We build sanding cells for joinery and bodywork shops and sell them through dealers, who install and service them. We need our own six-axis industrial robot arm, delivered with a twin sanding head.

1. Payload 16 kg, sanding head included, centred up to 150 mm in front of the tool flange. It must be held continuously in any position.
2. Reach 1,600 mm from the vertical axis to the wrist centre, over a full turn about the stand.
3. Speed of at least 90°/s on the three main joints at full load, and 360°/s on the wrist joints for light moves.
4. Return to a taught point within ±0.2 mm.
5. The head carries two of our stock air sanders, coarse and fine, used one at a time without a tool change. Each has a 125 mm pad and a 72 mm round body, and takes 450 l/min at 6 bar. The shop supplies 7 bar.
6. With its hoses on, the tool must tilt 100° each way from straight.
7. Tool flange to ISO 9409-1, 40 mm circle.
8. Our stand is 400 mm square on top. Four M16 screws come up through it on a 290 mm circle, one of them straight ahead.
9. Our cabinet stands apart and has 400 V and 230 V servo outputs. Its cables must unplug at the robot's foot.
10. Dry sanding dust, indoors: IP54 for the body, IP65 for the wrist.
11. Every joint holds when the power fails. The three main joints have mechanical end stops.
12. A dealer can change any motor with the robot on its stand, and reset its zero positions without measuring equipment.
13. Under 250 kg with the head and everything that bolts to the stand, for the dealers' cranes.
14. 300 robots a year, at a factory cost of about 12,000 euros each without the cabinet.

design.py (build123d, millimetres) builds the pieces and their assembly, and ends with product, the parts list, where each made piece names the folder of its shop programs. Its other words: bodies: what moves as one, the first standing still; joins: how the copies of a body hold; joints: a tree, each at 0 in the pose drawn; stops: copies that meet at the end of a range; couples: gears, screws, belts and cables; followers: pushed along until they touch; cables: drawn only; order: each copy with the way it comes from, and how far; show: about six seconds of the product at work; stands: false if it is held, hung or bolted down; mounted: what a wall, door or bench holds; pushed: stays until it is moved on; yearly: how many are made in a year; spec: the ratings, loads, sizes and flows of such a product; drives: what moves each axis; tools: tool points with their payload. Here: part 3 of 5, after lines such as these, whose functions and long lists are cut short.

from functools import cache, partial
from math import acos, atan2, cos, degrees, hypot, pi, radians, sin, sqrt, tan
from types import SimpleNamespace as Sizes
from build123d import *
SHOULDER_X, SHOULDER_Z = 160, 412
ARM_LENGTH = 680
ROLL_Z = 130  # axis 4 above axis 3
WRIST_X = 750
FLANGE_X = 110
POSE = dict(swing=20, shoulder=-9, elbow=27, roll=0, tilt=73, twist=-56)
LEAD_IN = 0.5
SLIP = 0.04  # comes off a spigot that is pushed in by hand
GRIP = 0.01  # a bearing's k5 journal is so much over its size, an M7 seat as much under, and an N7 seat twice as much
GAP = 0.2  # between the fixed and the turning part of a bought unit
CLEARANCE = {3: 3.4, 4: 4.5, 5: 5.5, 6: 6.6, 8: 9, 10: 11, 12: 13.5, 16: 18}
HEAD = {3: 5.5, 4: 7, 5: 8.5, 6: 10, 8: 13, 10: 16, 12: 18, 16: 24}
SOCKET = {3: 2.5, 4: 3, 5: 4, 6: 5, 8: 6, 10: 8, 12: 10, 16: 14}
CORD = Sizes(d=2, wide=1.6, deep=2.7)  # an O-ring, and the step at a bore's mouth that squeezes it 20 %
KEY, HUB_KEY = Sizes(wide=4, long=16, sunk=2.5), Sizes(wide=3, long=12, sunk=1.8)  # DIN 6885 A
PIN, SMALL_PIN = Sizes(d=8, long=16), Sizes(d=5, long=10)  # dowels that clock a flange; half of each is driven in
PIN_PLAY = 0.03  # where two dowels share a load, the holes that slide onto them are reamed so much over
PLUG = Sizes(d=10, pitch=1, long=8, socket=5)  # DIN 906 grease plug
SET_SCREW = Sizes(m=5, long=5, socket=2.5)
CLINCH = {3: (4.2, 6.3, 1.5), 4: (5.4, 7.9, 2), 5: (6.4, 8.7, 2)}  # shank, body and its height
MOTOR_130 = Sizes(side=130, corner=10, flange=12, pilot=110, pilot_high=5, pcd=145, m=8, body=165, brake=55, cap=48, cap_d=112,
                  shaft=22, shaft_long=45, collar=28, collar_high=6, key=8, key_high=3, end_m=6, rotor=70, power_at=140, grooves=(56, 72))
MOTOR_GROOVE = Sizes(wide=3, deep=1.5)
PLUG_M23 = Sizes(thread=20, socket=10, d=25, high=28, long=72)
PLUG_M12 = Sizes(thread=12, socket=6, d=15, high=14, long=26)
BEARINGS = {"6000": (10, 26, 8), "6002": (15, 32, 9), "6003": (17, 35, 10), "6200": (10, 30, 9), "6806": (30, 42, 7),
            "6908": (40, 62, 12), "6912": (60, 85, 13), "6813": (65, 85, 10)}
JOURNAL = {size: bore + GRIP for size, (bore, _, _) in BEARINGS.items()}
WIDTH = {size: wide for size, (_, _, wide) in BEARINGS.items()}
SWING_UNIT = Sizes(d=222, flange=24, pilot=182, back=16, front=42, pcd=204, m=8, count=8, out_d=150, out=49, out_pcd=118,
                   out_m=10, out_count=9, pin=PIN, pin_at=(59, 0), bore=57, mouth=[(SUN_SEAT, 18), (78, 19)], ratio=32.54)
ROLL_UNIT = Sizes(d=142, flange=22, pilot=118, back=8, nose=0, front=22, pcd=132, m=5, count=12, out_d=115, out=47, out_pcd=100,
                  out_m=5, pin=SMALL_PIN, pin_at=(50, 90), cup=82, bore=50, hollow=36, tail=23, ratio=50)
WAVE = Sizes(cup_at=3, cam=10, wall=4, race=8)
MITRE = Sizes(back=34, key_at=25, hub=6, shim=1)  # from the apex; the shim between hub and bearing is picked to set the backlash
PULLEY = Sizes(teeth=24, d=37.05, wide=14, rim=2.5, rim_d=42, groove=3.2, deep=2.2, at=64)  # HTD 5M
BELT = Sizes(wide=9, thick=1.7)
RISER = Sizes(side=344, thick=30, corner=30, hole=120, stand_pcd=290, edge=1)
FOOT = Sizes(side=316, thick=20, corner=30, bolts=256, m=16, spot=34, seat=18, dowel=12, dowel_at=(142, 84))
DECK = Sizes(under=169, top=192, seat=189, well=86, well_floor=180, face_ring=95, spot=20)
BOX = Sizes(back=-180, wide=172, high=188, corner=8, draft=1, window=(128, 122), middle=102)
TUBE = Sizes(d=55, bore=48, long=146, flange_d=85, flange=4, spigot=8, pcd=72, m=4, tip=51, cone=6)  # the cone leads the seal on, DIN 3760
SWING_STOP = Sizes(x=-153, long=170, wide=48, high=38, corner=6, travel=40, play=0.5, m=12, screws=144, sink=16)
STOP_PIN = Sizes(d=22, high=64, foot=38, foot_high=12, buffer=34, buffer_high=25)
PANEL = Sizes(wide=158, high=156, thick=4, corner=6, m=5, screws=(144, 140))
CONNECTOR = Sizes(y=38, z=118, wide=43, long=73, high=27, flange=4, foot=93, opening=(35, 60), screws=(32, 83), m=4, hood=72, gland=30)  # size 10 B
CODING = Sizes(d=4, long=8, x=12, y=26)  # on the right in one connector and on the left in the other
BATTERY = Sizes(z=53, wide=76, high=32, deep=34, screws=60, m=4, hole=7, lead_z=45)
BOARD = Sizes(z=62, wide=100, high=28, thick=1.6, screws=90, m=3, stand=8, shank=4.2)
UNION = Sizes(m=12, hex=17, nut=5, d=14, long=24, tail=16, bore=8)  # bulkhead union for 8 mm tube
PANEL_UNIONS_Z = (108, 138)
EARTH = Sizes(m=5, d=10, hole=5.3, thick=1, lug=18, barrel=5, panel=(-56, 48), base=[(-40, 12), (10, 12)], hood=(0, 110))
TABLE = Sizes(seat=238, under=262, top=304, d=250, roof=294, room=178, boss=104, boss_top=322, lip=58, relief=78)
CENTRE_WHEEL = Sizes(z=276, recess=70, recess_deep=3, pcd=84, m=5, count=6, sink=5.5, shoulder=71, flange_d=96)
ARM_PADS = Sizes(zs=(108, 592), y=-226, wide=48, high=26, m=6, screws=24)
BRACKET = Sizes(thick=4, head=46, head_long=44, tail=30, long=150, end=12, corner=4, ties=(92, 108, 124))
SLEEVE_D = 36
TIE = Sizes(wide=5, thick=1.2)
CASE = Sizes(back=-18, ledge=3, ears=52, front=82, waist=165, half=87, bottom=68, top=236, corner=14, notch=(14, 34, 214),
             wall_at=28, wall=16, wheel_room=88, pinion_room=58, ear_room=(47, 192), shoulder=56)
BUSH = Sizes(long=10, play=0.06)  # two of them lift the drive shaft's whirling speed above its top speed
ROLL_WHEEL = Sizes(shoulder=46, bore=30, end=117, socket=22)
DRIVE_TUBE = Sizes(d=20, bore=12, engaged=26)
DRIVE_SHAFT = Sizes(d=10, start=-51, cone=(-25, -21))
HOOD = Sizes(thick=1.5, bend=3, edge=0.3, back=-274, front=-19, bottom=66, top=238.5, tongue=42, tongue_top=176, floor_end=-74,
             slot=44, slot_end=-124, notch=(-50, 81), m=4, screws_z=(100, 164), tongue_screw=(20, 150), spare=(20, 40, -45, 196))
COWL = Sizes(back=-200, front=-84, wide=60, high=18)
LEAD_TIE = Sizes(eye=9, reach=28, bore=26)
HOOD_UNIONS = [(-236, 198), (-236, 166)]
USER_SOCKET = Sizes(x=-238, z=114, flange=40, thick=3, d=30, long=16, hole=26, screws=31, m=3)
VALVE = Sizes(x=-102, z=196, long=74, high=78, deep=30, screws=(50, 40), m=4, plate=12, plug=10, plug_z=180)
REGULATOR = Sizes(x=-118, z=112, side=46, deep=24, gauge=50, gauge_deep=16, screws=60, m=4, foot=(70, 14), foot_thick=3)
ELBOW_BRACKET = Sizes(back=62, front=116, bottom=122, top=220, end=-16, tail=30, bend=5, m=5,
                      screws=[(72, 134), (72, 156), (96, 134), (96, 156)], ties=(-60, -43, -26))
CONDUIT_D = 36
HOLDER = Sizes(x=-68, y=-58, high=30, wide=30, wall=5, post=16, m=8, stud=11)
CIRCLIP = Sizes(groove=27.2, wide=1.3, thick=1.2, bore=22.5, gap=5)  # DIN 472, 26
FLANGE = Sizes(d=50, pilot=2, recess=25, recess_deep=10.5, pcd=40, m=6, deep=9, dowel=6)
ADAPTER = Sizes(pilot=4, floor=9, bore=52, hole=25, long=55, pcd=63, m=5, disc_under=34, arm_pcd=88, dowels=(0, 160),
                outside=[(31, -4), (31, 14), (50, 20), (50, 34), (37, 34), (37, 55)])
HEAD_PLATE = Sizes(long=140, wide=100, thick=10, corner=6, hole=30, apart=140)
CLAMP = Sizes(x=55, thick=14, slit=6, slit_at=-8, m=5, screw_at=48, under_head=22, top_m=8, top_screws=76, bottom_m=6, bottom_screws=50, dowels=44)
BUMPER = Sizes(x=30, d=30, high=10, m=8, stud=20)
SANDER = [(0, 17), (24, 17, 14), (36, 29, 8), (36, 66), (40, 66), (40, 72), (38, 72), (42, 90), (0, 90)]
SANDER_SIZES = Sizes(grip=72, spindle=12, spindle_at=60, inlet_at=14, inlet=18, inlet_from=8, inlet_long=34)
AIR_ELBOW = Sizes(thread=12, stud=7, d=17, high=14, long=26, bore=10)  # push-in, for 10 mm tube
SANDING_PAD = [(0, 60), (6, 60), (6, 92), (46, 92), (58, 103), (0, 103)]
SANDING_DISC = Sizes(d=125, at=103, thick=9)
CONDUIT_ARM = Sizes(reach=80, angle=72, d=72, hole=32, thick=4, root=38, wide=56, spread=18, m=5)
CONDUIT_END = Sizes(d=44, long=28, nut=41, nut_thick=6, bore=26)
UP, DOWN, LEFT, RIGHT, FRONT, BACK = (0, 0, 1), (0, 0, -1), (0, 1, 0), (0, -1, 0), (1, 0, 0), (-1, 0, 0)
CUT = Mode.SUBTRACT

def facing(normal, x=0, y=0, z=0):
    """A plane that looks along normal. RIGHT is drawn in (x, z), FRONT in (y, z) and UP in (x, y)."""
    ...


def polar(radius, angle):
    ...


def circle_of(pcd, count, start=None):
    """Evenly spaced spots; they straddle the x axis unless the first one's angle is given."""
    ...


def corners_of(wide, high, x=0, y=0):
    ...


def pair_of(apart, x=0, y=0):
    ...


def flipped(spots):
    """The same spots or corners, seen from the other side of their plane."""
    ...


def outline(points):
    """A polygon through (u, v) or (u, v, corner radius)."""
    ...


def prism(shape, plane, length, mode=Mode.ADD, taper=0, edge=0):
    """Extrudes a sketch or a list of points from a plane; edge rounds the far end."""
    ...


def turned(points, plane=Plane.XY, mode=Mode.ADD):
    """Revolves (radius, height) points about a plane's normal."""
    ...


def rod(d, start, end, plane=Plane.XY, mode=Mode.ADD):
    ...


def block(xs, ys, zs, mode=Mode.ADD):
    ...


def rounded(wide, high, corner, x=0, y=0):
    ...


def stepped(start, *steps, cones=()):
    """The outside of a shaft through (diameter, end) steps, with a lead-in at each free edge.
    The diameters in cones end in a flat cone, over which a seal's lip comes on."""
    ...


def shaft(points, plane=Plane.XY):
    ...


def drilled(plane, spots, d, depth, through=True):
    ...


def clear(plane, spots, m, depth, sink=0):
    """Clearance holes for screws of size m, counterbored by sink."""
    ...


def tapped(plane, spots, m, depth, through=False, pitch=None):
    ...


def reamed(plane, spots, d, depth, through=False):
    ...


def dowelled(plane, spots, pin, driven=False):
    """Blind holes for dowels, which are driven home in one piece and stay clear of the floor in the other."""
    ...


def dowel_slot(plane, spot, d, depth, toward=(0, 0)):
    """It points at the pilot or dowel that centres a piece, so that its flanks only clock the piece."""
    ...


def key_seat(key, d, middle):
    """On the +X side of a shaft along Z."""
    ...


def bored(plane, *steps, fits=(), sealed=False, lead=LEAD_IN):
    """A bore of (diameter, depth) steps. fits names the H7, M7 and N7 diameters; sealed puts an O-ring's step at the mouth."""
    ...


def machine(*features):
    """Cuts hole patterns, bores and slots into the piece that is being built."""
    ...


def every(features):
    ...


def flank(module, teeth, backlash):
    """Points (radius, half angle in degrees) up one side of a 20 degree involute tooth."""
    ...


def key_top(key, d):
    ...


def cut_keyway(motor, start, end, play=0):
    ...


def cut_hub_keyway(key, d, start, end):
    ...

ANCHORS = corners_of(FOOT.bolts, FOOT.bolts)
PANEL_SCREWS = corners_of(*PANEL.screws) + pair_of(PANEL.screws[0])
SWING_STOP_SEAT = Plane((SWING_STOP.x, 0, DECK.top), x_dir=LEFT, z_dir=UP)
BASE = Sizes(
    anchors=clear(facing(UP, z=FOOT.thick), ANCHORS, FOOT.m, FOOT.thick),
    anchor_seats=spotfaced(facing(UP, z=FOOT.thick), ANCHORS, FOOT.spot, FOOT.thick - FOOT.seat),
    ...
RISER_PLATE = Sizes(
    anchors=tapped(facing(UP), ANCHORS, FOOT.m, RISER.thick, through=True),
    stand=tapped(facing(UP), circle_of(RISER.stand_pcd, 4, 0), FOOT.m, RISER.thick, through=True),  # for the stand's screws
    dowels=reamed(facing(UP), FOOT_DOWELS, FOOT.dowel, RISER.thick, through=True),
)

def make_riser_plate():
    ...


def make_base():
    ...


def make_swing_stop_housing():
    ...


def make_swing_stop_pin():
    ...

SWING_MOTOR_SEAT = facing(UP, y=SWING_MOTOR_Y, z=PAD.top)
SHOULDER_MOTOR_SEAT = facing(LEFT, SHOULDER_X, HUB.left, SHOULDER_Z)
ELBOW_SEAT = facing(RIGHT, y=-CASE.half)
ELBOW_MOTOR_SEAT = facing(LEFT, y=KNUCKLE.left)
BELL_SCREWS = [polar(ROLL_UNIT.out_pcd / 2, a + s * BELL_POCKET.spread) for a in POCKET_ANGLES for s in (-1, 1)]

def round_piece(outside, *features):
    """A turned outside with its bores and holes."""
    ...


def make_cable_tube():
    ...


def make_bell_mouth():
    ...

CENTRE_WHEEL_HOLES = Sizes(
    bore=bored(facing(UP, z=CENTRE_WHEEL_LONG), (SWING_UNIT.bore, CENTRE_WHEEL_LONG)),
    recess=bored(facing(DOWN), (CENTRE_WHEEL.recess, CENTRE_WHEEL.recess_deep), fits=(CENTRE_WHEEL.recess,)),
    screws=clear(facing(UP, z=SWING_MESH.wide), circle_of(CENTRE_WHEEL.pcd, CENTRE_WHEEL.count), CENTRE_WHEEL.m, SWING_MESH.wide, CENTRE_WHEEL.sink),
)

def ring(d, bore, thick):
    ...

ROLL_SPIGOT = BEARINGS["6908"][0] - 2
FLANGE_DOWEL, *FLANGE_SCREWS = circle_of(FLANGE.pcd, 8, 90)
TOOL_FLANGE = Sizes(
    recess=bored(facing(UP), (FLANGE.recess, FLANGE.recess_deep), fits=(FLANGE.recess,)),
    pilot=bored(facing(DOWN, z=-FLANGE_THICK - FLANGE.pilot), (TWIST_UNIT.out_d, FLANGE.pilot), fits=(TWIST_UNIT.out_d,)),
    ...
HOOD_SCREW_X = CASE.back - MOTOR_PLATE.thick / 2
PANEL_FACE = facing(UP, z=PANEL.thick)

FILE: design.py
CONNECTORS = pair_of(2 * CONNECTOR.y, y=CONNECTOR.z)
CONNECTOR_SCREWS = [spot for at in CONNECTORS for spot in corners_of(*CONNECTOR.screws, *at)]
BATTERY_SCREWS = pair_of(BATTERY.screws, y=BATTERY.z)
BOARD_SCREWS = pair_of(BOARD.screws, y=BOARD.z)
PANEL_UNIONS = [(0, z) for z in PANEL_UNIONS_Z]
PANEL_FIXING = clear(PANEL_FACE, [(u, v + BOX.middle) for u, v in PANEL_SCREWS], PANEL.m, PANEL.thick)
PANEL_THREADS = [tapped(PANEL_FACE, CONNECTOR_SCREWS + BATTERY_SCREWS, CONNECTOR.m, PANEL.thick, through=True),
                 tapped(PANEL_FACE, [EARTH.panel], EARTH.m, PANEL.thick, through=True)]


def panel_blank():
    with BuildSketch(mode=Mode.PRIVATE) as blank:
        add(outline(rounded(PANEL.wide, PANEL.high, PANEL.corner, y=BOX.middle)))
        with Locations(*CONNECTORS):
            RectangleRounded(*CONNECTOR.opening, 2, mode=CUT)
        for spots, d in ((PANEL_FIXING.spots, PANEL_FIXING.d), (PANEL_UNIONS, UNION.m + 0.5), (BOARD_SCREWS, BOARD.shank), ([(0, BATTERY.lead_z)], BATTERY.hole)):
            with Locations(*spots):
                Circle(d / 2, mode=CUT)
    return blank.sketch


def make_connector_panel():
    with BuildPart() as panel:
        prism(panel_blank(), Plane.XY, PANEL.thick)
        machine(*PANEL_THREADS)
    return panel.part


def make_battery_board():
    with BuildPart() as board:
        prism(corners_of(BOARD.wide, BOARD.high), Plane.XY, BOARD.thick)
        machine(drilled(facing(UP, z=BOARD.thick), pair_of(BOARD.screws), BOARD.m + 0.2, BOARD.thick))
    return board.part


def arm_bracket_blank():
    head, tail, corner = BRACKET.head / 2, BRACKET.tail / 2, BRACKET.corner
    neck, tip = BRACKET.end - BRACKET.head_long, BRACKET.end - BRACKET.long
    side = [(head, BRACKET.end, corner), (head, neck, corner), (tail, neck - BRACKET.end, corner), (tail, tip, corner)]
    with BuildSketch(mode=Mode.PRIVATE) as blank:
        add(outline(side + [(-u, v, r) for u, v, r in side[::-1]]))
        with Locations(*pair_of(ARM_PADS.screws)):
            Circle(CLEARANCE[ARM_PADS.m] / 2, mode=CUT)
    return blank.sketch


def make_arm_bracket():
    with BuildPart() as bracket:
        prism(arm_bracket_blank(), Plane.XY, BRACKET.thick)
    return bracket.part


def elbow_bracket_leg(top):
    """The bracket's outline on the elbow's side, up to that height."""
    b, tail = ELBOW_BRACKET, ELBOW_BRACKET.front - ELBOW_BRACKET.tail
    shoulder = b.screws[-1][1] + BRACKET.end
    with BuildSketch(mode=Mode.PRIVATE) as leg:
        add(outline([(b.back, b.bottom, BRACKET.corner), (b.front, b.bottom, BRACKET.corner), (b.front, top), (tail, top),
                     (tail, shoulder + tail - b.back, BRACKET.corner), (b.back, shoulder, BRACKET.corner)]))
        with Locations(*b.screws):
            Circle(CLEARANCE[b.m] / 2, mode=CUT)
    return leg.sketch


def make_elbow_bracket():
    b, t = ELBOW_BRACKET, BRACKET.thick
    with BuildPart() as bracket:
        prism([(-CASE.half, b.bottom), (-CASE.half - t, b.bottom), (-CASE.half - t, b.top, b.bend + t), (b.end, b.top), (b.end, b.top - t),
               (-CASE.half, b.top - t, b.bend)], facing(FRONT, x=b.back), b.front - b.back)
        prism(elbow_bracket_leg(b.top + 1), facing(RIGHT, y=CASE.half), 3 * CASE.half, Mode.INTERSECT)
    return bracket.part


def channel(half, bottom, top):
    """The section of a sheet that is bent down on both sides; half is measured inside and top outside."""
    t, r = HOOD.thick, HOOD.bend
    return [(-half, bottom), (-half - t, bottom), (-half - t, top, r + t), (half + t, top, r + t), (half + t, bottom), (half, bottom),
            (half, top - t, r), (-half, top - t, r)]


HOOD_SCREWS = [(HOOD_SCREW_X, z) for z in HOOD.screws_z]
VALVE_SCREWS, REGULATOR_SCREWS = corners_of(*VALVE.screws, VALVE.x, VALVE.z), pair_of(REGULATOR.screws, REGULATOR.x, REGULATOR.z)
SOCKET_SCREWS = corners_of(USER_SOCKET.screws, USER_SOCKET.screws, USER_SOCKET.x, USER_SOCKET.z)
HOOD_RIGHT_HOLES = [(HOOD_SCREWS, CLEARANCE[HOOD.m])]
HOOD_LEFT_HOLES = [(HOOD_SCREWS + [HOOD.tongue_screw] + corners_of(*HOOD.spare), CLEARANCE[HOOD.m]), (HOOD_UNIONS, UNION.m + 0.5),
                   (VALVE_SCREWS + REGULATOR_SCREWS, CLINCH[VALVE.m][0]), ([(USER_SOCKET.x, USER_SOCKET.z)], USER_SOCKET.hole),
                   (SOCKET_SCREWS, CLINCH[USER_SOCKET.m][0])]
HOOD_EARTH = facing(FRONT, HOOD.back + 2 * HOOD.thick, *EARTH.hood)
HOOD_SLOT = rounded(2 * (HOOD.front - HOOD.slot_end), HOOD.slot, 10, x=HOOD.front)
HOOD_NOTCH = [(HOOD.notch[0], HOOD.bottom), (HOOD.front, HOOD.bottom), (HOOD.front, HOOD.notch[1])]  # clears the reducer
HOOD_TONGUE = [(HOOD.front, HOOD.bottom), (HOOD.tongue, HOOD.bottom, 2), (HOOD.tongue, HOOD.tongue_top, 2), (HOOD.front, HOOD.tongue_top)]


def make_hood():
    with BuildPart() as hood:
        prism(channel(CASE.half, HOOD.bottom, HOOD.top), facing(FRONT, x=HOOD.back), HOOD.front - HOOD.back)
        left = facing(RIGHT, y=CASE.half)
        prism(HOOD_TONGUE, left.offset(-HOOD.thick), HOOD.thick)
        prism(HOOD_SLOT, facing(DOWN, z=HOOD.top), HOOD.thick, CUT)
        prism(HOOD_NOTCH, ELBOW_SEAT, HOOD.thick, CUT)
        across = hood.edges().filter_by(lambda edge: abs(edge.length - HOOD.thick) < 0.01)
        rim = hood.faces().filter_by(lambda face: any(edge in across for edge in face.edges()))
        chamfer([edge for edge in rim.edges() if edge not in across], HOOD.edge)
        machine(clear(facing(UP, z=HOOD.top), [(HOLDER.x, HOLDER.y)], HOLDER.m, HOOD.thick))
        machine(*(drilled(left, spots, d, HOOD.thick) for spots, d in HOOD_LEFT_HOLES))
        machine(*(drilled(ELBOW_SEAT.offset(HOOD.thick), spots, d, HOOD.thick) for spots, d in HOOD_RIGHT_HOLES))
    return hood.part


def make_hood_back():
    t, top = HOOD.thick, HOOD.top - HOOD.thick
    back, bottom = HOOD.back + t, HOOD.bottom + t
    with BuildPart() as sheet:
        prism([(back, top), (back, bottom, HOOD.bend + t), (HOOD.floor_end, bottom), (HOOD.floor_end, bottom + t),
               (back + t, bottom + t, HOOD.bend), (back + t, top)], facing(RIGHT, y=CASE.half), 2 * CASE.half)
        prism([(-CASE.half, 0), (CASE.half, 0), (CASE.half, top, HOOD.bend), (-CASE.half, top, HOOD.bend)],
              facing(FRONT, x=HOOD.back), -HOOD.back, Mode.INTERSECT)
        machine(drilled(HOOD_EARTH, [(0, 0)], CLINCH[EARTH.m][0], t))
    return sheet.part


def make_cowl():
    with BuildPart() as cowl:
        prism(channel(COWL.wide / 2, HOOD.top, HOOD.top + COWL.high), facing(FRONT, x=COWL.back), COWL.front - COWL.back)
    return cowl.part

# ---------------------------------------------------------------- sanding head

ARM_SCREWS = [polar(ADAPTER.arm_pcd / 2, a) for a in (-CONDUIT_ARM.spread, CONDUIT_ARM.spread)]
SANDER_Z = ADAPTER.long + HEAD_PLATE.thick + HEAD_PLATE.apart / 2
ADAPTER_HOLES = Sizes(
    pilot=bored(facing(DOWN, z=-ADAPTER.pilot), (FLANGE.d, ADAPTER.pilot), fits=(FLANGE.d,)),
    bore=bored(facing(UP, z=ADAPTER.long), (ADAPTER.bore, ADAPTER.long - ADAPTER.floor), (ADAPTER.hole, ADAPTER.long)),
    screws=clear(facing(DOWN), flipped(FLANGE_SCREWS), FLANGE.m, ADAPTER.floor),
    slot=dowel_slot(facing(DOWN), *flipped([FLANGE_DOWEL]), FLANGE.dowel, TOOL_FLANGE.dowel.depth + LEAD_IN),
    plate=tapped(facing(UP, z=ADAPTER.long), circle_of(ADAPTER.pcd, 4), ADAPTER.m, 12),
    pins=dowelled(facing(UP, z=ADAPTER.long), [polar(ADAPTER.pcd / 2, a) for a in ADAPTER.dowels], SMALL_PIN, driven=True),  # the head goes on one way only
    arm=tapped(facing(UP, z=ADAPTER.disc_under), [polar(ADAPTER.arm_pcd / 2, CONDUIT_ARM.angle + a) for a in (-CONDUIT_ARM.spread, CONDUIT_ARM.spread)],
               CONDUIT_ARM.m, 8),
)


def make_tool_adapter():
    return round_piece(ADAPTER.outside, *every(ADAPTER_HOLES))


HEAD_FACE = facing(UP, z=HEAD_PLATE.thick)
HEAD_OUTLINE = rounded(HEAD_PLATE.long, HEAD_PLATE.wide, HEAD_PLATE.corner)
TOP_PLATE = Sizes(
    hole=bored(HEAD_FACE, (HEAD_PLATE.hole, HEAD_PLATE.thick)),
    adapter=clear(HEAD_FACE, ADAPTER_HOLES.plate.spots, ADAPTER.m, HEAD_PLATE.thick),
    jaws=clear(HEAD_FACE, corners_of(2 * CLAMP.x, CLAMP.top_screws), CLAMP.top_m, HEAD_PLATE.thick),
    pins=reamed(HEAD_FACE, ADAPTER_HOLES.pins.spots[1:] + corners_of(2 * CLAMP.x, CLAMP.dowels), SMALL_PIN.d + PIN_PLAY, HEAD_PLATE.thick, through=True),
    slot=dowel_slot(HEAD_FACE, ADAPTER_HOLES.pins.spots[0], SMALL_PIN.d, HEAD_PLATE.thick + LEAD_IN, toward=ADAPTER_HOLES.pins.spots[1]),
)
BOTTOM_PLATE = Sizes(
    bumpers=clear(HEAD_FACE, pair_of(2 * BUMPER.x), BUMPER.m, HEAD_PLATE.thick),
    jaws=clear(HEAD_FACE, corners_of(2 * CLAMP.x, CLAMP.bottom_screws), CLAMP.bottom_m, HEAD_PLATE.thick),
)


def head_plate(holes):
    with BuildPart() as plate:
        prism(HEAD_OUTLINE, Plane.XY, HEAD_PLATE.thick)
        machine(*every(holes))
    return plate.part


def make_top_plate():
    return head_plate(TOP_PLATE)


def make_bottom_plate():
    return head_plate(BOTTOM_PLATE)


CLAMP_OUTLINE = corners_of(HEAD_PLATE.wide, HEAD_PLATE.apart)
CLAMP_TOP, CLAMP_FOOT = (facing(way, z=CLAMP.thick / 2).offset(HEAD_PLATE.apart / 2) for way in (RIGHT, LEFT))
CLAMP_JAW = (HEAD_PLATE.wide - CLAMP.slit) / 2 + CLAMP.slit_at
CLAMP_SIDE = facing(BACK, -HEAD_PLATE.wide / 2, CLAMP.screw_at, CLAMP.thick / 2)
CLAMP_PLATE = Sizes(
    bore=bored(facing(UP, z=CLAMP.thick), (SANDER_SIZES.grip, CLAMP.thick), fits=(SANDER_SIZES.grip,)),
    top=tapped(CLAMP_TOP, pair_of(CLAMP.top_screws), CLAMP.top_m, 16),
    pins=dowelled(CLAMP_TOP, pair_of(CLAMP.dowels), SMALL_PIN, driven=True),
    bottom=tapped(CLAMP_FOOT, pair_of(CLAMP.bottom_screws), CLAMP.bottom_m, 12),
    screw=clear(CLAMP_SIDE, [(0, 0)], CLAMP.m, CLAMP_JAW, CLAMP_JAW - CLAMP.under_head),
    thread=tapped(CLAMP_SIDE.offset(-CLAMP_JAW - CLAMP.slit), [(0, 0)], CLAMP.m, 9),
)


def make_clamp_plate():
    with BuildPart() as plate:
        prism(CLAMP_OUTLINE, Plane.XY, CLAMP.thick)
        block((CLAMP.slit_at - CLAMP.slit / 2, CLAMP.slit_at + CLAMP.slit / 2), (0, HEAD_PLATE.apart), (0, CLAMP.thick), CUT)
        machine(*every(CLAMP_PLATE))
    return plate.part


def conduit_arm_blank():
    a = CONDUIT_ARM
    with BuildSketch(mode=Mode.PRIVATE) as blank:
        Rectangle(a.reach, a.wide, align=(Align.MIN, Align.CENTER))
        Circle(a.root, mode=CUT)
        with Locations((a.reach, 0)):
            Circle(a.d / 2)
            Circle(a.hole / 2 + 0.25, mode=CUT)
        with Locations(*ARM_SCREWS):
            Circle(CLEARANCE[a.m] / 2, mode=CUT)
    return blank.sketch


def make_conduit_arm():
    with BuildPart() as arm:
        prism(conduit_arm_blank(), Plane.XY, CONDUIT_ARM.thick)
    return arm.part


# ---------------------------------------------------------------- bought drives

def motor_section(motor):
    """A square with its corners fluted for the screws."""
    flute = motor.side / 2 - motor.pcd / sqrt(8) + HEAD[motor.m] / 2 + 1
    with BuildSketch(mode=Mode.PRIVATE) as section:
        Rectangle(motor.side, motor.side)
        with Locations(*corners_of(motor.side, motor.side)):
            RectangleRounded(2 * flute, 2 * flute, HEAD[motor.m] / 2 + 1, mode=CUT)
    return section.sketch


def encoder_at(motor):
    return motor.body + motor.brake + motor.cap / 2


def plug_of(motor):
    return PLUG_M23 if motor is MOTOR_130 else PLUG_M12


def make_stator(motor):
    """A servo's flange and wound housing; the shaft looks along +Z and the sockets along +X."""
    plug = plug_of(motor)
    with BuildPart() as stator:
        prism(rounded(motor.side, motor.side, motor.corner), facing(DOWN), motor.flange)
        prism(motor_section(motor), facing(DOWN), motor.body)
        chamfer(stator.faces().sort_by(Axis.Z)[0].edges(), 0.6)
        for apart in motor.grooves:
            with BuildSketch(facing(DOWN, z=-2 * motor.flange)):
                with PolarLocations(motor.side / 2, 4), Locations((0, -apart / 2), (0, apart / 2)):
                    Rectangle(2 * MOTOR_GROOVE.deep, MOTOR_GROOVE.wide)
            extrude(amount=motor.body, mode=CUT)
        shaft(stepped(-1, (motor.pilot - SLIP, motor.pilot_high)))
        rod(plug.thread, motor.side / 2, motor.side / 2 + plug.socket, facing(FRONT, z=-motor.power_at))
        rod(motor.collar + GAP, -motor.body, motor.pilot_high, mode=CUT)
        rod(motor.rotor + 1, motor.flange - motor.body - GAP, GAP - 2 * motor.flange, mode=CUT)
        machine(clear(facing(UP), circle_of(motor.pcd, 4), motor.m, motor.flange))
    return stator.part


def make_rotor(motor):
    key_long = motor.shaft_long - motor.collar_high - 6
    with BuildPart() as rotor:
        rod(motor.rotor, motor.flange - motor.body, -2 * motor.flange)
        rod(motor.collar, -motor.body, motor.collar_high)
        shaft(stepped(-encoder_at(motor), (motor.shaft - SLIP, motor.shaft_long)))
        rod(motor.rotor, -motor.body - 6, -motor.body - 2)  # brake disc
        rod(motor.rotor / 2 + 8, -encoder_at(motor), 2 - encoder_at(motor))  # code disc
        with BuildSketch(facing(FRONT, z=(motor.shaft_long + motor.collar_high) / 2)):
            SlotOverall(key_long, motor.key - SLIP, rotation=90)
        extrude(amount=motor.shaft / 2 + motor.key_high)
        machine(shaft_end(motor))
    return rotor.part


def shaft_end(motor):
    return tapped(facing(UP, z=motor.shaft_long), [(0, 0)], motor.end_m, 16)


def make_brake(motor):
    with BuildPart() as brake:
        prism(motor_section(motor), facing(DOWN, z=-motor.body), motor.brake, edge=1.5)
        rod(motor.rotor + 2, -motor.body - 6 - GAP, -motor.body, mode=CUT)
        rod(motor.shaft + 2, -motor.body - motor.brake, -motor.body, mode=CUT)
    return brake.part


def make_encoder(motor):
    start, plug = motor.body + motor.brake, plug_of(motor)
    r, end = motor.cap_d / 2, motor.body + motor.brake + motor.cap
    with BuildPart() as cap:
        turned([(0, start), (r, start), (r, end - 4, 4), (r * 0.75, end), (r * 0.42, end), (r * 0.4, end - 1), (0, end - 1)], facing(DOWN))
        for spot in circle_of(motor.cap_d - motor.m, 4):  # flutes, with the cap's screw heads in them
            rod(2 * motor.m, start + motor.m, end, facing(DOWN, *spot), CUT)
            rod(0.8 * motor.m, start + motor.m, start + 1.5 * motor.m, facing(DOWN, *spot))
        socket = facing(FRONT, z=-encoder_at(motor))
        prism(rounded(plug.d + 12, plug.d + 4, 3), socket, motor.side / 2)
        rod(plug.thread, 0, motor.side / 2 + plug.socket, socket)
        rod(motor.rotor / 2 + 10, -encoder_at(motor) - 1, -start, mode=CUT)
    return cap.part


def make_plug(plug):
    """An angled, keyed motor plug with a coupling nut; its lead leaves along +X."""
    with BuildPart() as piece:
        turned([(0, 0), (plug.d / 2 + 1, 0), (plug.d / 2 + 1, plug.socket), (plug.d / 2, plug.socket),
                (plug.d / 2, plug.high + plug.d / 2, 3), (0, plug.high + plug.d / 2)])
        shaft(stepped(0, (plug.d - 4, plug.long * 0.45), (plug.d - 1, plug.long * 0.65), (plug.d - 4, plug.long * 0.75), (plug.d - 1, plug.long)),
              facing(FRONT, z=plug.high))
        rod(plug.thread, 0, plug.socket, mode=CUT)
    return piece.part


def case_holes(unit):
    start = None if hasattr(unit, "mouth") else 0
    return clear(facing(UP, z=unit.flange), circle_of(unit.pcd, unit.count, start), unit.m, unit.flange)


def output_holes(unit):
    spots = BELL_SCREWS if unit is ROLL_UNIT else circle_of(unit.out_pcd, unit.out_count)
    return tapped(facing(UP, z=unit.out), spots, unit.out_m, 2.5 * unit.out_m)


def output_pin(unit):
    return dowelled(facing(UP, z=unit.out), [polar(*unit.pin_at)], unit.pin, driven=True)


def make_cycloid_case(unit):
    with BuildPart() as case:
        shaft(stepped(-unit.back, (unit.pilot - SLIP, 0), (unit.d, unit.flange), (unit.pilot, unit.front)))
        rod(unit.out_d + GAP, -unit.back, unit.front, mode=CUT)
        rod(unit.out_d + 8 + GAP, -GAP, unit.flange + GAP, mode=CUT)
        machine(case_holes(unit))
    return case.part


def make_cycloid_carrier(unit):
    """The output with its cranks and two discs, which run in the case's ring of pins."""
    with BuildPart() as carrier:
        shaft(stepped(-unit.back, (unit.out_d - SLIP, 0), (unit.out_d + 8, unit.flange / 2 - 1), (unit.out_d, unit.flange / 2 + 1),
                      (unit.out_d + 8, unit.flange), (unit.out_d - SLIP, unit.out)))
        machine(bored(facing(DOWN, z=-unit.back), *unit.mouth, (unit.bore, unit.back + unit.out)), output_holes(unit), output_pin(unit))
    return carrier.part


def input_screw_at(motor):
    return motor.shaft_long + 9


def make_input_gear(motor, unit, reach):
    """A solid reducer's own input gear; reach is from the motor's face to the case's."""
    with BuildPart() as gear:
        shaft(stepped(motor.collar_high, (motor.shaft + 14, motor.shaft_long + 6), (unit.bore - 2, reach + unit.out - 2)))
        rod(motor.shaft, 0, motor.shaft_long + 1, mode=CUT)
        cut_keyway(motor, 0, motor.shaft_long)
        machine(clear(facing(UP, z=reach + unit.out), [(0, 0)], motor.end_m, reach + unit.out, reach + unit.out - input_screw_at(motor)))
    return gear.part


SUN_HOLES = tapped(facing(UP), CENTRE_WHEEL_HOLES.screws.spots, CENTRE_WHEEL.m, 13)
SUN_FOOT_Z = TABLE.seat + SWING_UNIT.back - SWING_UNIT.mouth[0][1]  # it stands on a second bearing, in the carrier


def make_sun_gear():
    carrier, foot = TABLE.seat + SWING_UNIT.back - CENTRE_WHEEL.z, SUN_FOOT_Z - CENTRE_WHEEL.z
    with BuildPart() as gear:
        shaft(stepped(foot, (JOURNAL["6813"], foot + WIDTH["6813"]), (CENTRE_WHEEL.shoulder, carrier + 4), (CENTRE_WHEEL.flange_d, 0),
                      (CENTRE_WHEEL.recess - SLIP, CENTRE_WHEEL.recess_deep - 0.5)))
        rod(SWING_UNIT.bore, foot, CENTRE_WHEEL.recess_deep, mode=CUT)
        machine(SUN_HOLES)
    return gear.part


def make_wave_case(unit):
    steps = [(unit.pilot - SLIP, 0)] * bool(unit.pilot) + [(unit.d - SLIP, unit.flange)] + [(unit.nose - SLIP, unit.front)] * bool(unit.nose)
    with BuildPart() as case:
        shaft(stepped(-unit.back, *steps))
        rod(unit.cup + GAP, WAVE.cup_at - GAP, unit.front, mode=CUT)
        rod(unit.cup + WAVE.race + GAP, unit.front - WAVE.race - 3 - GAP, unit.front - 3 + GAP, mode=CUT)
        rod(unit.bore + GAP, -unit.back, WAVE.cup_at, mode=CUT)
        machine(case_holes(unit))
    return case.part


def make_wave_output(unit):
    """The flexible cup with the inner ring of the crossed-roller bearing."""
    with BuildPart() as output:
        rod(unit.cup - SLIP, WAVE.cup_at, unit.front + 2)
        rod(unit.cup + WAVE.race, unit.front - WAVE.race - 3, unit.front - 3)
        shaft(stepped(unit.front + GAP, (unit.out_d - SLIP, unit.out)))
        rod(unit.cup - WAVE.wall, WAVE.cup_at, WAVE.cup_at + WAVE.cam + GAP, mode=CUT)
        if unit.hollow:
            rod(unit.bore + GAP, 0, unit.out, mode=CUT)
        machine(output_holes(unit), output_pin(unit))
    return output.part


def make_wave_generator(unit):
    with BuildPart() as generator:
        rod(unit.cup - WAVE.wall - GAP, WAVE.cup_at, WAVE.cup_at + WAVE.cam)
        if unit.hollow:
            shaft(stepped(-unit.tail, (unit.bore, unit.out - 2)))
            machine(bored(facing(DOWN, z=-unit.tail), (ROLL_SPIGOT, ROLL_WHEEL.socket + 0.5), (unit.hollow, unit.tail + unit.out)))
            cut_hub_keyway(KEY, ROLL_SPIGOT, -unit.tail, ROLL_WHEEL.socket - unit.tail)
        else:
            shaft(stepped(-unit.tail, (unit.bore + unit.fit, WAVE.cam)))
            machine(key_seat(HUB_KEY, unit.bore, -unit.key_at))
            if unit.collar:
                rod(unit.bore + 3, -unit.collar, -unit.back - 1)
    return generator.part


def make_mitre_gear(gear, bore):
    """A straight mitre gear with its apex at the origin and its hub along +Z; a tooth, the keyway and the set screw stand on +X."""
    m, cone = gear.module, gear.module * gear.teeth / sqrt(2)
    toe = 1 - gear.wide / cone
    hub = bore / 2 + MITRE.hub

    def at(along, above):
        return (along + above) / sqrt(2), (along - above) / sqrt(2)

    side = [polar(r, a) for r, a in flank(m, gear.teeth * sqrt(2), 0.12)]
    side = [(cone - 1.6 * m, side[0][1]), *side]
    form = [(u - cone, v) for u, v in side] + [(u - cone, -v) for u, v in side[::-1]]
    slant = Vector(1, 0, 1).normalized()
    sections = [Plane(slant * cone * s, x_dir=(1, 0, -1), z_dir=slant) * outline([(u * s, v * s) for u, v in form]) for s in (toe + 0.01, 0.99)]
    with BuildPart() as piece:
        small, large, rim = at(cone * toe, -1.25 * m * toe), at(cone, -1.25 * m), at(cone, -2.5 * m)
        turned([(bore / 2, small[1]), small, large, rim, (hub, rim[1]), (hub, MITRE.back), (bore / 2, MITRE.back)])
        tooth = loft(sections, ruled=True, mode=Mode.PRIVATE)
        with PolarLocations(0, gear.teeth):
            add(tooth)
        machine(mitre_screw_hole(bore))
        cut_hub_keyway(HUB_KEY, bore, 0, MITRE.back)
    return piece.part


def mitre_screw_hole(bore):
    return tapped(facing(FRONT, x=bore / 2 + MITRE.hub, z=MITRE.key_at), [(0, 0)], SET_SCREW.m, MITRE.hub, through=True)


def make_belt(cross_x, idler):
    """It runs round both pulleys and under the idler; its teeth are left off."""
    back, front, idler = Vector(cross_x, 0), Vector(WRIST_X, 0), Vector(idler)
    apart = PULLEY.d / 2 + BELT.thick + BEARINGS["6002"][1] / 2
    leave, meet = (Vector(polar(1, degrees(atan2(way.Y, way.X) + side * acos(apart / way.length)))) for way, side in ((idler - back, 1), (idler - front, -1)))
    with BuildPart() as belt:
        with BuildSketch():
            for r, mode in ((PULLEY.d / 2 + BELT.thick, Mode.ADD), (PULLEY.d / 2, CUT)):
                with BuildLine():
                    arcs = [ThreePointArc(back + leave * r, back - Vector(r, 0), back - Vector(0, r)),
                            ThreePointArc(front - Vector(0, r), front + Vector(r, 0), front + meet * r),
                            ThreePointArc(*(idler - way * (apart - r) for way in (meet, Vector(0, 1), leave)))]
                    for arc, following in zip(arcs, arcs[1:] + arcs[:1]):
                        Line(arc @ 1, following @ 0)
                make_face(mode=mode)
        extrude(amount=BELT.wide / 2, both=True)
    return belt.part


def race_d(name, share=0.32):
    bore, d, _ = BEARINGS[name]
    return bore + share * (d - bore)


def ball_row(name, play=0):
    """The band that the balls sweep, half as wide as the bearing"""
    return Pos(0, 0, (WIDTH[name] / 2 - play) / 2) * ring(race_d(name, 0.5), race_d(name, 0.22) - play, WIDTH[name] / 2 + play)


def make_inner_ring(name):
    bore, _, wide = BEARINGS[name]
    with BuildPart() as inner:
        add(ring(race_d(name), bore, wide))
        chamfer(inner.edges().filter_by(GeomType.CIRCLE).sort_by(SortBy.RADIUS)[:2], 0.3)
        add(ball_row(name, GAP), mode=CUT)
    return inner.part


def make_outer_ring(name):
    """With the balls and the two seals, which lie below its faces."""
    _, d, wide = BEARINGS[name]
    with BuildPart() as outer:
        rod(d, 0, wide)
        chamfer(outer.edges().filter_by(GeomType.CIRCLE), 0.3)
        rod(race_d(name, 0.75), 0, wide, mode=CUT)
        rod(race_d(name, 0.75), 2 * GAP, wide - 2 * GAP)
        rod(race_d(name) + GAP, 0, wide, mode=CUT)
        add(ball_row(name))
    return outer.part


# ---------------------------------------------------------------- standard parts

def hexagon(across, start, end, mode=Mode.ADD):
    prism(circle_of(across / cos(radians(30)), 6), Plane.XY.offset(start), end - start, mode)


def make_screw(standard, m, long):
    with BuildPart() as screw:
        r, head, tip = m / 2, HEAD[m] / 2, min(0.12 * m, 0.6)
        shank = [(0, -long), (r - tip, -long), (r, tip - long), (r, 0)]
        if standard == "ISO4762":
            turned([*shank, (head, 0), (head, 0.9 * m), (0.9 * head, m), (0, m)])
            hexagon(SOCKET[m], 0.45 * m, m, CUT)
        elif standard == "ISO7380":
            turned([*shank, (0.95 * m, 0), (0.95 * m, 0.08 * m), (0.86 * m, 0.22 * m), (0.38 * m, 0.55 * m), (0, 0.55 * m)])
            hexagon(SOCKET[m] - 0.5, 0.22 * m, m, CUT)
        else:
            turned([*shank, (0, 0)])
            hexagon(SET_SCREW.socket, -SET_SCREW.socket, 0, CUT)
    return screw.part


def make_grease_plug():
    with BuildPart() as plug:
        shaft(stepped(-PLUG.long, (PLUG.d, 0)))
        hexagon(PLUG.socket, -PLUG.long / 2, 0, CUT)
    return plug.part


def make_dowel(d, long):
    return round_piece(stepped(0, (d, long)))


def make_shaft_bush():
    with BuildPart() as bush:
        add(ring(DRIVE_TUBE.bore + 4 * GRIP, DRIVE_SHAFT.d + BUSH.play, BUSH.long))
        chamfer(bush.edges().filter_by(GeomType.CIRCLE), 0.3)
    return bush.part


def make_key(key):
    with BuildPart() as piece:
        with BuildSketch(facing(FRONT)):
            SlotOverall(key.long, key.wide, rotation=90)
        extrude(amount=key.wide)
    return piece.part


def make_clinch_nut(m):
    shank, body, high = CLINCH[m]
    with BuildPart() as nut:
        rod(shank, -0.9, 0)
        rod(body, 0, high)
        rod(m, -1, high, mode=CUT)
    return nut.part


def make_o_ring(bore):
    with BuildPart() as cord:
        Torus((bore + CORD.d) / 2, CORD.d / 2)
    return cord.part


def make_lip_seal(s):
    """Its lip and its open side, which faces the grease, are at z = 0."""
    wall = (s.d - s.bore) / 8
    r, lip = s.d / 2 + 0.1, s.bore / 2 - wall / 6
    with BuildPart() as seal:
        turned([(r, 0), (r, s.wide), (lip + wall / 2, s.wide), (lip, wall), (lip, wall / 2), (lip + wall, wall / 2),
                (lip + 1.5 * wall, s.wide - wall), (r - wall, s.wide - wall), (r - wall, 0)])
    return seal.part


def make_circlip():
    with BuildPart() as clip:
        add(ring(CIRCLIP.groove, CIRCLIP.bore, CIRCLIP.thick))
        block((0, CIRCLIP.groove), (-CIRCLIP.gap / 2, CIRCLIP.gap / 2), (0, CIRCLIP.thick), CUT)
    return clip.part


def make_cable_tie():
    """It goes round the sleeve, whose axis is Z, and the bracket that lies on the sleeve's +Y side."""
    with BuildPart() as tie:
        for grow, mode in ((TIE.thick, Mode.ADD), (0, CUT)):
            r, back, half = SLEEVE_D / 2 + grow, SLEEVE_D / 2 + BRACKET.thick + grow, BRACKET.tail / 2 + grow
            loop = [(-r, -r, r - 0.1), (r, -r, r - 0.1), (r, 6, r), (half, back - BRACKET.thick), (half, back),
                    (-half, back), (-half, back - BRACKET.thick), (-r, 6, r)]
            prism(loop, facing(UP, z=-TIE.wide / 2), TIE.wide, mode)
    return tie.part


def make_lead_tie():
    """A cable tie with an eye for a screw; its loop stands toward -Y."""
    t = LEAD_TIE
    loop = facing(FRONT, y=-t.reach, z=t.bore / 2 + TIE.thick)
    with BuildPart() as tie:
        rod(t.eye, 0, TIE.thick)
        block((-TIE.wide / 2, TIE.wide / 2), (-t.reach, 0), (0, TIE.thick))
        rod(t.bore + 2 * TIE.thick, -TIE.wide / 2, TIE.wide / 2, loop)
        rod(t.bore, -TIE.wide, TIE.wide, loop, CUT)
        rod(CLEARANCE[HOOD.m], 0, TIE.thick, mode=CUT)
    return tie.part


def make_union():
    with BuildPart() as union:
        hexagon(UNION.hex, 0, UNION.nut)
        shaft(stepped(-UNION.tail, (UNION.m, 1), (UNION.d, UNION.long - 5), (UNION.d - 3, UNION.long - 3), (UNION.d, UNION.long)))
        rod(UNION.bore, -UNION.tail, UNION.long, mode=CUT)
    return union.part


def make_nut(across, bore, thick):
    with BuildPart() as nut:
        hexagon(across, 0, thick)
        rod(bore, 0, thick, mode=CUT)
    return nut.part


def make_connector(side):
    c = CONNECTOR
    with BuildPart() as housing:
        prism(rounded(c.wide, c.foot, 4), Plane.XY, c.flange)
        prism(rounded(c.wide, c.long, 5), Plane.XY, c.high)
        prism(rounded(c.opening[0] - 1, c.opening[1] - 1, 3), facing(DOWN), 2 * PANEL.thick)
        with Locations(*[(0, y, c.high - 6) for y in (-c.long / 3, c.long / 3)]):  # locking levers
            Box(c.wide + 6, 10, 10)
        rod(CODING.d, c.high, c.high + CODING.long, facing(UP, side * CODING.x, CODING.y))
        machine(clear(facing(UP, z=c.flange), corners_of(*c.screws), c.m, c.flange))
    return housing.part


def make_connector_hood(side):
    c = CONNECTOR
    with BuildPart() as hood:
        prism(rounded(c.wide, c.long, 7), facing(UP, z=c.high), c.hood, edge=6)
        shaft(stepped(0, (c.gland, c.long / 2 + 8), (c.gland - 4, c.long / 2 + 20)), facing(RIGHT, z=c.high + c.hood - c.gland * 0.75))
        rod(CODING.d + GAP, c.high, c.high + CODING.long + 1, facing(UP, side * CODING.x, CODING.y), CUT)
    return hood.part


def make_battery_box():
    b = BATTERY
    with BuildPart() as box:
        prism(rounded(b.wide, b.high, 4), Plane.XY, PANEL.thick)
        prism(rounded(b.screws - 10, b.high, 4), Plane.XY, b.deep, edge=2)
        sleeve = facing(DOWN, y=b.lead_z - b.z)  # guards the lead in the panel's hole
        rod(b.hole - 1, 0, PANEL.thick + 1, sleeve)
        rod(b.hole - 3, 0, PANEL.thick + 1, sleeve, CUT)
        machine(clear(PANEL_FACE, pair_of(b.screws), b.m, PANEL.thick))
    return box.part


SOCKET_HOLES = clear(facing(UP, z=USER_SOCKET.thick), corners_of(USER_SOCKET.screws, USER_SOCKET.screws), USER_SOCKET.m, USER_SOCKET.thick)
VALVE_HOLES = clear(facing(UP, z=VALVE.deep), corners_of(*VALVE.screws), VALVE.m, VALVE.deep, VALVE.deep - VALVE.plate)
REGULATOR_HOLES = clear(facing(UP, z=REGULATOR.foot_thick), pair_of(REGULATOR.screws), REGULATOR.m, REGULATOR.foot_thick)


def make_user_socket():
    s = USER_SOCKET
    with BuildPart() as socket:
        prism(rounded(s.flange, s.flange, 4), Plane.XY, s.thick)
        shaft(stepped(-8, (s.hole - 1, 1), (s.d, s.long)))
        machine(bored(facing(UP, z=s.long), (s.d - 6, s.long / 2)), SOCKET_HOLES)
    return socket.part


def make_valve():
    v = VALVE
    with BuildPart() as valve:
        prism(rounded(v.long, v.high, 2), Plane.XY, v.plate)
        for x, _ in pair_of(v.long / 2 - 8):
            prism(rounded(v.long / 2 - 10, v.high - 8, 3, x=x), Plane.XY, v.deep, edge=2)
        shaft(stepped(0, (v.plug, v.long / 2 + v.plug)), facing(FRONT, y=v.z - v.plug_z, z=v.plate / 2))  # the coils' plug
        machine(VALVE_HOLES)
    return valve.part


def make_earth_lug():
    """A crimped ring terminal; its barrel points along -Y."""
    e = EARTH
    with BuildPart() as lug:
        rod(e.d, 0, e.thick)
        block((-e.barrel / 2, e.barrel / 2), (-e.lug, 0), (0, e.thick))
        rod(e.barrel, e.lug / 2, e.lug, facing(RIGHT, z=(e.barrel + e.thick) / 2))
        rod(e.hole, 0, e.thick, mode=CUT)
    return lug.part


def make_regulator():
    r = REGULATOR
    with BuildPart() as regulator:
        prism(rounded(r.side, r.side, 6), Plane.XY, r.deep)
        prism(rounded(*r.foot, 4), Plane.XY, r.foot_thick)
        shaft(stepped(r.deep - 1, (r.gauge, r.deep + r.gauge_deep)))
        machine(bored(facing(UP, z=r.deep + r.gauge_deep), (r.gauge - 8, 2)), REGULATOR_HOLES)
    return regulator.part


def make_hoop(bore, high):
    """A hoop on a post with a stud; its hinge and catch are left off."""
    h, hoop = HOLDER, facing(FRONT, z=high)
    with BuildPart() as holder:
        shaft(stepped(-h.stud, (h.m, 0), (h.post, high)))
        shaft(stepped(-h.wide / 2, (bore + 2 * h.wall, h.wide / 2)), hoop)
        rod(bore, -h.wide, h.wide, hoop, CUT)
    return holder.part


CONDUIT_TAIL = CONDUIT_ARM.thick + CONDUIT_END.nut_thick + 1


def make_conduit_gland():
    g = CONDUIT_END
    return round_piece(stepped(-CONDUIT_TAIL, (CONDUIT_ARM.hole, 0), (g.d, g.long - 10), (g.d - 3, g.long - 7), (g.d, g.long)),
                       bored(facing(UP, z=g.long), (CONDUIT_D + 1, g.long - 6), (g.bore, g.long + CONDUIT_TAIL)))


SANDER_INLET = tapped(facing(FRONT, x=SANDER_SIZES.inlet_long, z=SANDER_SIZES.inlet_at), [(0, 0)], AIR_ELBOW.thread, AIR_ELBOW.stud + 2, pitch=1)


def make_sander():
    s = SANDER_SIZES
    with BuildPart() as body:
        turned(SANDER)
        shaft(stepped(s.inlet_from, (s.inlet, s.inlet_long)), facing(FRONT, z=s.inlet_at))
        rod(s.spindle + GAP, s.spindle_at - GAP, SANDER[-1][1], mode=CUT)
        machine(SANDER_INLET)
    return body.part


def make_air_elbow():
    e, mouth = AIR_ELBOW, facing(FRONT, z=AIR_ELBOW.high)
    with BuildPart() as elbow:
        shaft(stepped(-e.stud, (e.thread, 0), (e.d + 1, e.high + e.d / 2 + 1)))
        shaft(stepped(0, (e.d, e.long - 4), (e.d - 3, e.long - 2), (e.d, e.long)), mouth)
        rod(e.bore, 0, e.long, mouth, CUT)
        rod(e.bore - 2, -e.stud, e.high, mode=CUT)
    return elbow.part


def make_sanding_pad():
    with BuildPart() as pad:
        turned(SANDING_PAD)
    return pad.part


def make_sanding_disc():
    return round_piece(stepped(SANDING_DISC.at, (SANDING_DISC.d, SANDING_DISC.at + SANDING_DISC.thick)))


def make_bumper():
    b = BUMPER
    return round_piece([(b.m / 2, -b.stud), (b.m / 2, 0), (b.d / 2, 0), (b.d / 2 - 1, b.high, 3)])


# ---------------------------------------------------------------- where each copy sits

BASE_FRAME = Pos(0, 0, RISER.thick) * Rot(0, 0, 180)
TURNTABLE_FRAME = BASE_FRAME * Rot(0, 0, POSE["swing"])
ARM_FRAME = TURNTABLE_FRAME * Pos(SHOULDER_X, 0, SHOULDER_Z) * Rot(0, POSE["shoulder"], 0)
ELBOW_FRAME = ARM_FRAME * Pos(0, 0, ARM_LENGTH) * Rot(0, POSE["elbow"], 0)
FOREARM_FRAME = ELBOW_FRAME * Pos(0, 0, ROLL_Z) * Rot(POSE["roll"], 0, 0)
HAND_FRAME = FOREARM_FRAME * Pos(WRIST_X, 0, 0) * Rot(0, POSE["tilt"], 0)
TOOL_FRAME = HAND_FRAME * Rot(POSE["twist"], 0, 0) * facing(FRONT, x=FLANGE_X).location

BODIES = {  # each body's copies are placed in this frame
    **dict.fromkeys(("base", "swing stop"), BASE_FRAME),
    **dict.fromkeys(("turntable", "centre wheel", "swing rotor", "shoulder rotor"), TURNTABLE_FRAME),
    "lower arm": ARM_FRAME,
    **dict.fromkeys(("upper arm", "elbow rotor", "roll wheel", "roll rotor", "tilt rotor"), ELBOW_FRAME),
    **dict.fromkeys(("forearm", "drive tube", "tilt cross", "tilt input", "twist rotor", "twist cross", "tilt idler", "twist idler"), FOREARM_FRAME),
    **dict.fromkeys(("hand", "centre shaft", "twist input"), HAND_FRAME),
    **dict.fromkeys(("tool", "left pad", "right pad"), TOOL_FRAME),
}
PARTS = {}

YELLOW, DARK, BLACK = "#eda41c paint", "#34363c paint", "#17181c paint"
STEEL, ALLOY, NICKEL = "steel", "aluminium", "nickel"
GEAR_STEEL = "case-hardening steel 16MnCr5"


def on(body, *places):
    return [(body, BODIES[body] * (p.location if isinstance(p, Plane) else p)) for p in places or [Location()]]


def spun(plane, angle=0, lift=0):
    """A place on a plane's normal, lifted along it and turned about it."""
    return plane.location * Pos(0, 0, lift) * Rot(0, 0, angle)


def at_spots(plane, spots, lift=0):
    return [plane.location * Pos(u, v, lift) for u, v in spots]


def over(holes, lift=0):
    """A place above each hole of a pattern."""
    return at_spots(holes.plane, holes.spots, lift)


def upside_down(places):
    return [place * Rot(180, 0, 0) for place in places]


def thread(male, d, pitch, start, end):
    return {"male": male, "d": d, "pitch": pitch, "from": list(start), "to": list(end)}


def threads(*features):
    return [thread(False, f.d, f.pitch, *(f.plane.from_local_coords((u, v, z)) for z in (0, -f.depth)))
            for f in features if f.kind == "tap" for u, v in f.spots]


def made(name, maker, material, finish, copies, features=()):
    about = {"folder": name.lower().replace(" ", "_"), "material": material, "finish": finish, "threads": threads(*features)}
    PARTS[name] = Sizes(maker=maker, about=about, copies=copies)


def bought(name, maker, label, finish, copies, **more):
    PARTS[name] = Sizes(maker=maker, about={"bought": label, "finish": finish, **more}, copies=copies)


def screws(name, m, long, copies, standard="ISO4762", finish="blackened steel"):
    bought(name, partial(make_screw, standard, m, long), f"{standard} M{m}x{long}", finish, copies)


def dowels(name, d, long, copies):
    bought(name, partial(make_dowel, d, long), f"ISO2338 {d}x{long}", STEEL, copies)


def o_ring(name, bore, copies):
    bought(name, partial(make_o_ring, bore), f"ORING {bore}x{CORD.d}", "black rubber", copies, material="rubber NBR")


def o_rings(name, *seats):
    """O-rings round spigots, in the steps at their bores' mouths."""
    o_ring(name, round(seats[0][1].steps[1][0]), [copy for body, seat in seats for copy in on(body, *over(seat, -CORD.deep / 2))])


def bearings(size, grams, *seats):
    """seats: the body of the outer ring, that of the inner ring, and the place in the first one's frame."""
    label, steel = f"deep groove ball bearing {size}-2RS C3", "bearing steel 100Cr6"
    outers = [copy for body, _, place in seats for copy in on(body, place)]
    inners = [(seat[1], place) for seat, (_, place) in zip(seats, outers)]
    bought(f"Outer ring {size}", partial(make_outer_ring, size), label, STEEL, outers, grams=0.75 * grams, material=steel)
    bought(f"Inner ring {size}", partial(make_inner_ring, size), label, STEEL, inners, grams=0.25 * grams, material=steel)


def lip_seals(name, seal, copies):
    bought(name, partial(make_lip_seal, seal), f"radial shaft seal {seal.bore} x {seal.d} x {seal.wide}", "black rubber", copies, material="rubber NBR")


def hard_dowels(name, d, long, copies):
    bought(name, partial(make_dowel, d + GRIP, long), f"hardened dowel pin ISO 8734 {d} m6 x {long}", STEEL, copies, material="bearing steel 100Cr6")


def clinch_nuts(m, places):
    bought(f"Clinch nut M{m}", partial(make_clinch_nut, m), f"CLINCH M{m}", STEEL, on("upper arm", *places))


def astride(holes, pin):
    """Dowels that stand half in these holes."""
    return over(holes, -pin.long / 2)


def amid(slot, pin):
    """A dowel that stands half in the middle of this slot."""
    start, end = (Vector(spot) for spot in slot.spots)
    return slot.plane.offset(-pin.long / 2).location * Pos((start + end) / 2)


def socket_planes(motor):
    return [Plane((motor.side / 2, 0, -z), x_dir=UP, z_dir=FRONT) for z in (motor.power_at, encoder_at(motor))]


def servos(motor, label, grams, *seats):
    """seats: the body that carries the motor, its rotor's body, its face, and the rotor's angle."""
    plug, fixed = plug_of(motor), [copy for body, _, plane, _ in seats for copy in on(body, plane)]
    sockets = [[thread(True, plug.thread, 1, p.origin, p.offset(plug.socket).origin)] for p in socket_planes(motor)]
    turning = [(rotor, place * Rot(0, 0, angle)) for (_, rotor, _, angle), (_, place) in zip(seats, fixed)]
    bought(f"Stator {motor.side}", partial(make_stator, motor), label, BLACK, fixed, grams=0.6 * grams, threads=sockets[0])
    bought(f"Rotor {motor.side}", partial(make_rotor, motor), label, STEEL, turning, grams=0.22 * grams, threads=threads(shaft_end(motor)))
    bought(f"Brake {motor.side}", partial(make_brake, motor), label, BLACK, fixed, grams=0.14 * grams)
    bought(f"Encoder {motor.side}", partial(make_encoder, motor), label, BLACK, fixed, grams=0.04 * grams, threads=sockets[1])


def plug_places(motor, plane, *angles):
    return [plane.location * spun(socket, angle) for socket, angle in zip(socket_planes(motor), angles)]


def cycloid(name, unit, label, grams, finish, seat, case_body, carrier_body, turn):
    (_, place), = on(case_body, seat)
    bought(f"{name} reducer case", partial(make_cycloid_case, unit), label, finish, [(case_body, place)], grams=0.4 * grams)
    bought(f"{name} reducer carrier", partial(make_cycloid_carrier, unit), label, STEEL, [(carrier_body, place * Rot(0, 0, turn))],
           grams=0.6 * grams, threads=threads(output_holes(unit)))


def strain_wave(name, unit, label, grams, seat, bodies, turn):
    (_, place), = on(bodies[0], seat)
    bought(f"{name} reducer case", partial(make_wave_case, unit), label, "blackened steel", [(bodies[0], place)], grams=0.5 * grams)
    bought(f"{name} reducer output", partial(make_wave_output, unit), label, STEEL, [(bodies[1], place * Rot(0, 0, turn))],
           grams=0.35 * grams, threads=threads(output_holes(unit)))
    bought(f"{name} wave generator", partial(make_wave_generator, unit), label, STEEL, [(bodies[2], place)], grams=0.15 * grams)


def key_in(copy, bore, z):
    return copy[0], copy[1] * Pos(bore / 2 - HUB_KEY.sunk, 0, z)

def set_screw_in(copy, bore, z):
    """The set screw of a gear or pulley, with its tip on the key."""
    return copy[0], copy[1] * facing(FRONT, x=key_top(HUB_KEY, bore) + SET_SCREW.long, z=z).location


# Base
PANEL_SEAT = Plane((BOX.back, 0, 0), x_dir=RIGHT, z_dir=BACK)
PANEL_OUTSIDE = PANEL_SEAT.offset(PANEL.thick)
CONNECTOR_INSERTS = {"Power": "pin modules 20 x 16 A 500 V and 12 x 10 A", "Signal": "three socket modules 17 x 10 A 160 V"}
# The cabinet's earth comes to the base; a strap from a second screw there bonds the panel, and a core in the harness the hood.
EARTH_POINTS = (on("base", *(place * Rot(0, 0, angle) for place, angle in zip(over(BASE.earth), (-90, 90))), *at_spots(PANEL_OUTSIDE, [EARTH.panel]))
                + on("upper arm", spun(HOOD_EARTH, 180)))
made("Riser plate", make_riser_plate, "mild steel S235", "#8d918d paint", on("base"), every(RISER_PLATE))
made("Base", make_base, "cast iron", DARK, on("base"), every(BASE))
made("Cable tube", make_cable_tube, "steel C45", STEEL, on("base", facing(UP, z=DECK.well_floor)))
made("Bell mouth", make_bell_mouth, "acetal (POM)", "black plastic",
     on("base", facing(DOWN, z=DECK.well_floor - TUBE.spigot), facing(UP, z=DECK.well_floor + TUBE.long)))
made("Swing stop housing", make_swing_stop_housing, "steel C45", "blackened steel", on("base", SWING_STOP_SEAT))
made("Swing stop pin", make_swing_stop_pin, "alloy steel 42CrMo4", "blackened steel", on("swing stop", SWING_STOP_SEAT))
bought("Swing buffer", partial(ring, STOP_PIN.buffer, STOP_PIN.d - 2 * GAP, STOP_PIN.buffer_high), "buffer sleeve 22 x 34 x 25, 90 Shore A", "black rubber",
       on("swing stop", SWING_STOP_SEAT.offset(STOP_PIN.high - STOP_PIN.buffer_high)), material="rubber NBR")
screws("Swing stop screw", SWING_STOP.m, 40, on("base", *over(BASE.stop, SWING_STOP.high - SWING_STOP.sink)))
made("Connector panel", make_connector_panel, "mild steel S235", DARK, on("base", PANEL_SEAT), PANEL_THREADS)
made("Battery board", make_battery_board, "FR4", "green plastic", on("base", *upside_down(at_spots(PANEL_OUTSIDE, [(0, BOARD.z)], -BOARD.stand))))
dowels("Base dowel", FOOT.dowel, 24, on("base", *over(RISER_PLATE.dowels, -14)))
bought("Anchor washer", partial(ring, 30, 17, 3), "ISO7089 M16", "blackened steel", on("base", *at_spots(Plane.XY, ANCHORS, FOOT.seat)))
screws("Anchor screw", FOOT.m, 45, on("base", *at_spots(Plane.XY, ANCHORS, FOOT.seat + 3)))
screws("Tube screw", TUBE.m, 10, on("base", *over(BASE.tube, TUBE.flange)))
screws("Swing carrier screw", SWING_UNIT.out_m, 35, on("base", *upside_down(over(BASE.carrier, -BASE.carrier.depth))))
screws("Panel screw", PANEL.m, 12, on("base", *over(BASE.panel, PANEL.thick)))
for (use, inserts), coding, spot in zip(CONNECTOR_INSERTS.items(), (-1, 1), CONNECTORS):
    connector = f"coded heavy rectangular connector size 10 B with earth contact, {inserts}, locking levers and hood"
    bought(f"{use} connector", partial(make_connector, coding), connector, "grey paint", on("base", *at_spots(PANEL_OUTSIDE, [spot])), grams=220)
    bought(f"{use} connector hood", partial(make_connector_hood, coding), connector, "grey paint", on("base", *at_spots(PANEL_OUTSIDE, [spot])), grams=260)
screws("Connector screw", CONNECTOR.m, 8, on("base", *at_spots(PANEL_OUTSIDE, CONNECTOR_SCREWS, CONNECTOR.flange),
                                           *at_spots(PANEL_OUTSIDE, BATTERY_SCREWS, PANEL.thick)))
bought("Battery box", make_battery_box, "encoder battery box with lid and 3.6 V primary cell", "black plastic",
       on("base", *at_spots(PANEL_OUTSIDE, [(0, BATTERY.z)])), grams=70)
bought("Standoff", partial(ring, BOARD.shank, BOARD.m, BOARD.stand), f"STANDOFF M{BOARD.m}x{BOARD.stand}", STEEL,
       on("base", *upside_down(at_spots(PANEL_OUTSIDE, BOARD_SCREWS))))
screws("Board screw", BOARD.m, 8, on("base", *upside_down(at_spots(PANEL_OUTSIDE, BOARD_SCREWS, -BOARD.stand - BOARD.thick))))
bought("Earth washer", partial(ring, EARTH.d, EARTH.hole, EARTH.thick), "serrated lock washer DIN 6798 A 5.3", NICKEL, EARTH_POINTS, material="spring steel")
bought("Earth lug", make_earth_lug, "crimp ring terminal M5, 4 mm2", NICKEL, [(body, place * Pos(0, 0, EARTH.thick)) for body, place in EARTH_POINTS], grams=2)
screws("Earth screw", EARTH.m, 10, [(body, place * Pos(0, 0, 2 * EARTH.thick)) for body, place in EARTH_POINTS], finish=NICKEL)

# Motors and their plugs
SWING_MOTOR = Plane(SWING_MOTOR_SEAT.origin, x_dir=LEFT, z_dir=DOWN)
SHOULDER_MOTOR = Plane(SHOULDER_MOTOR_SEAT.origin, x_dir=UP, z_dir=RIGHT)
ELBOW_MOTOR = Plane(ELBOW_MOTOR_SEAT.origin, x_dir=UP, z_dir=RIGHT)
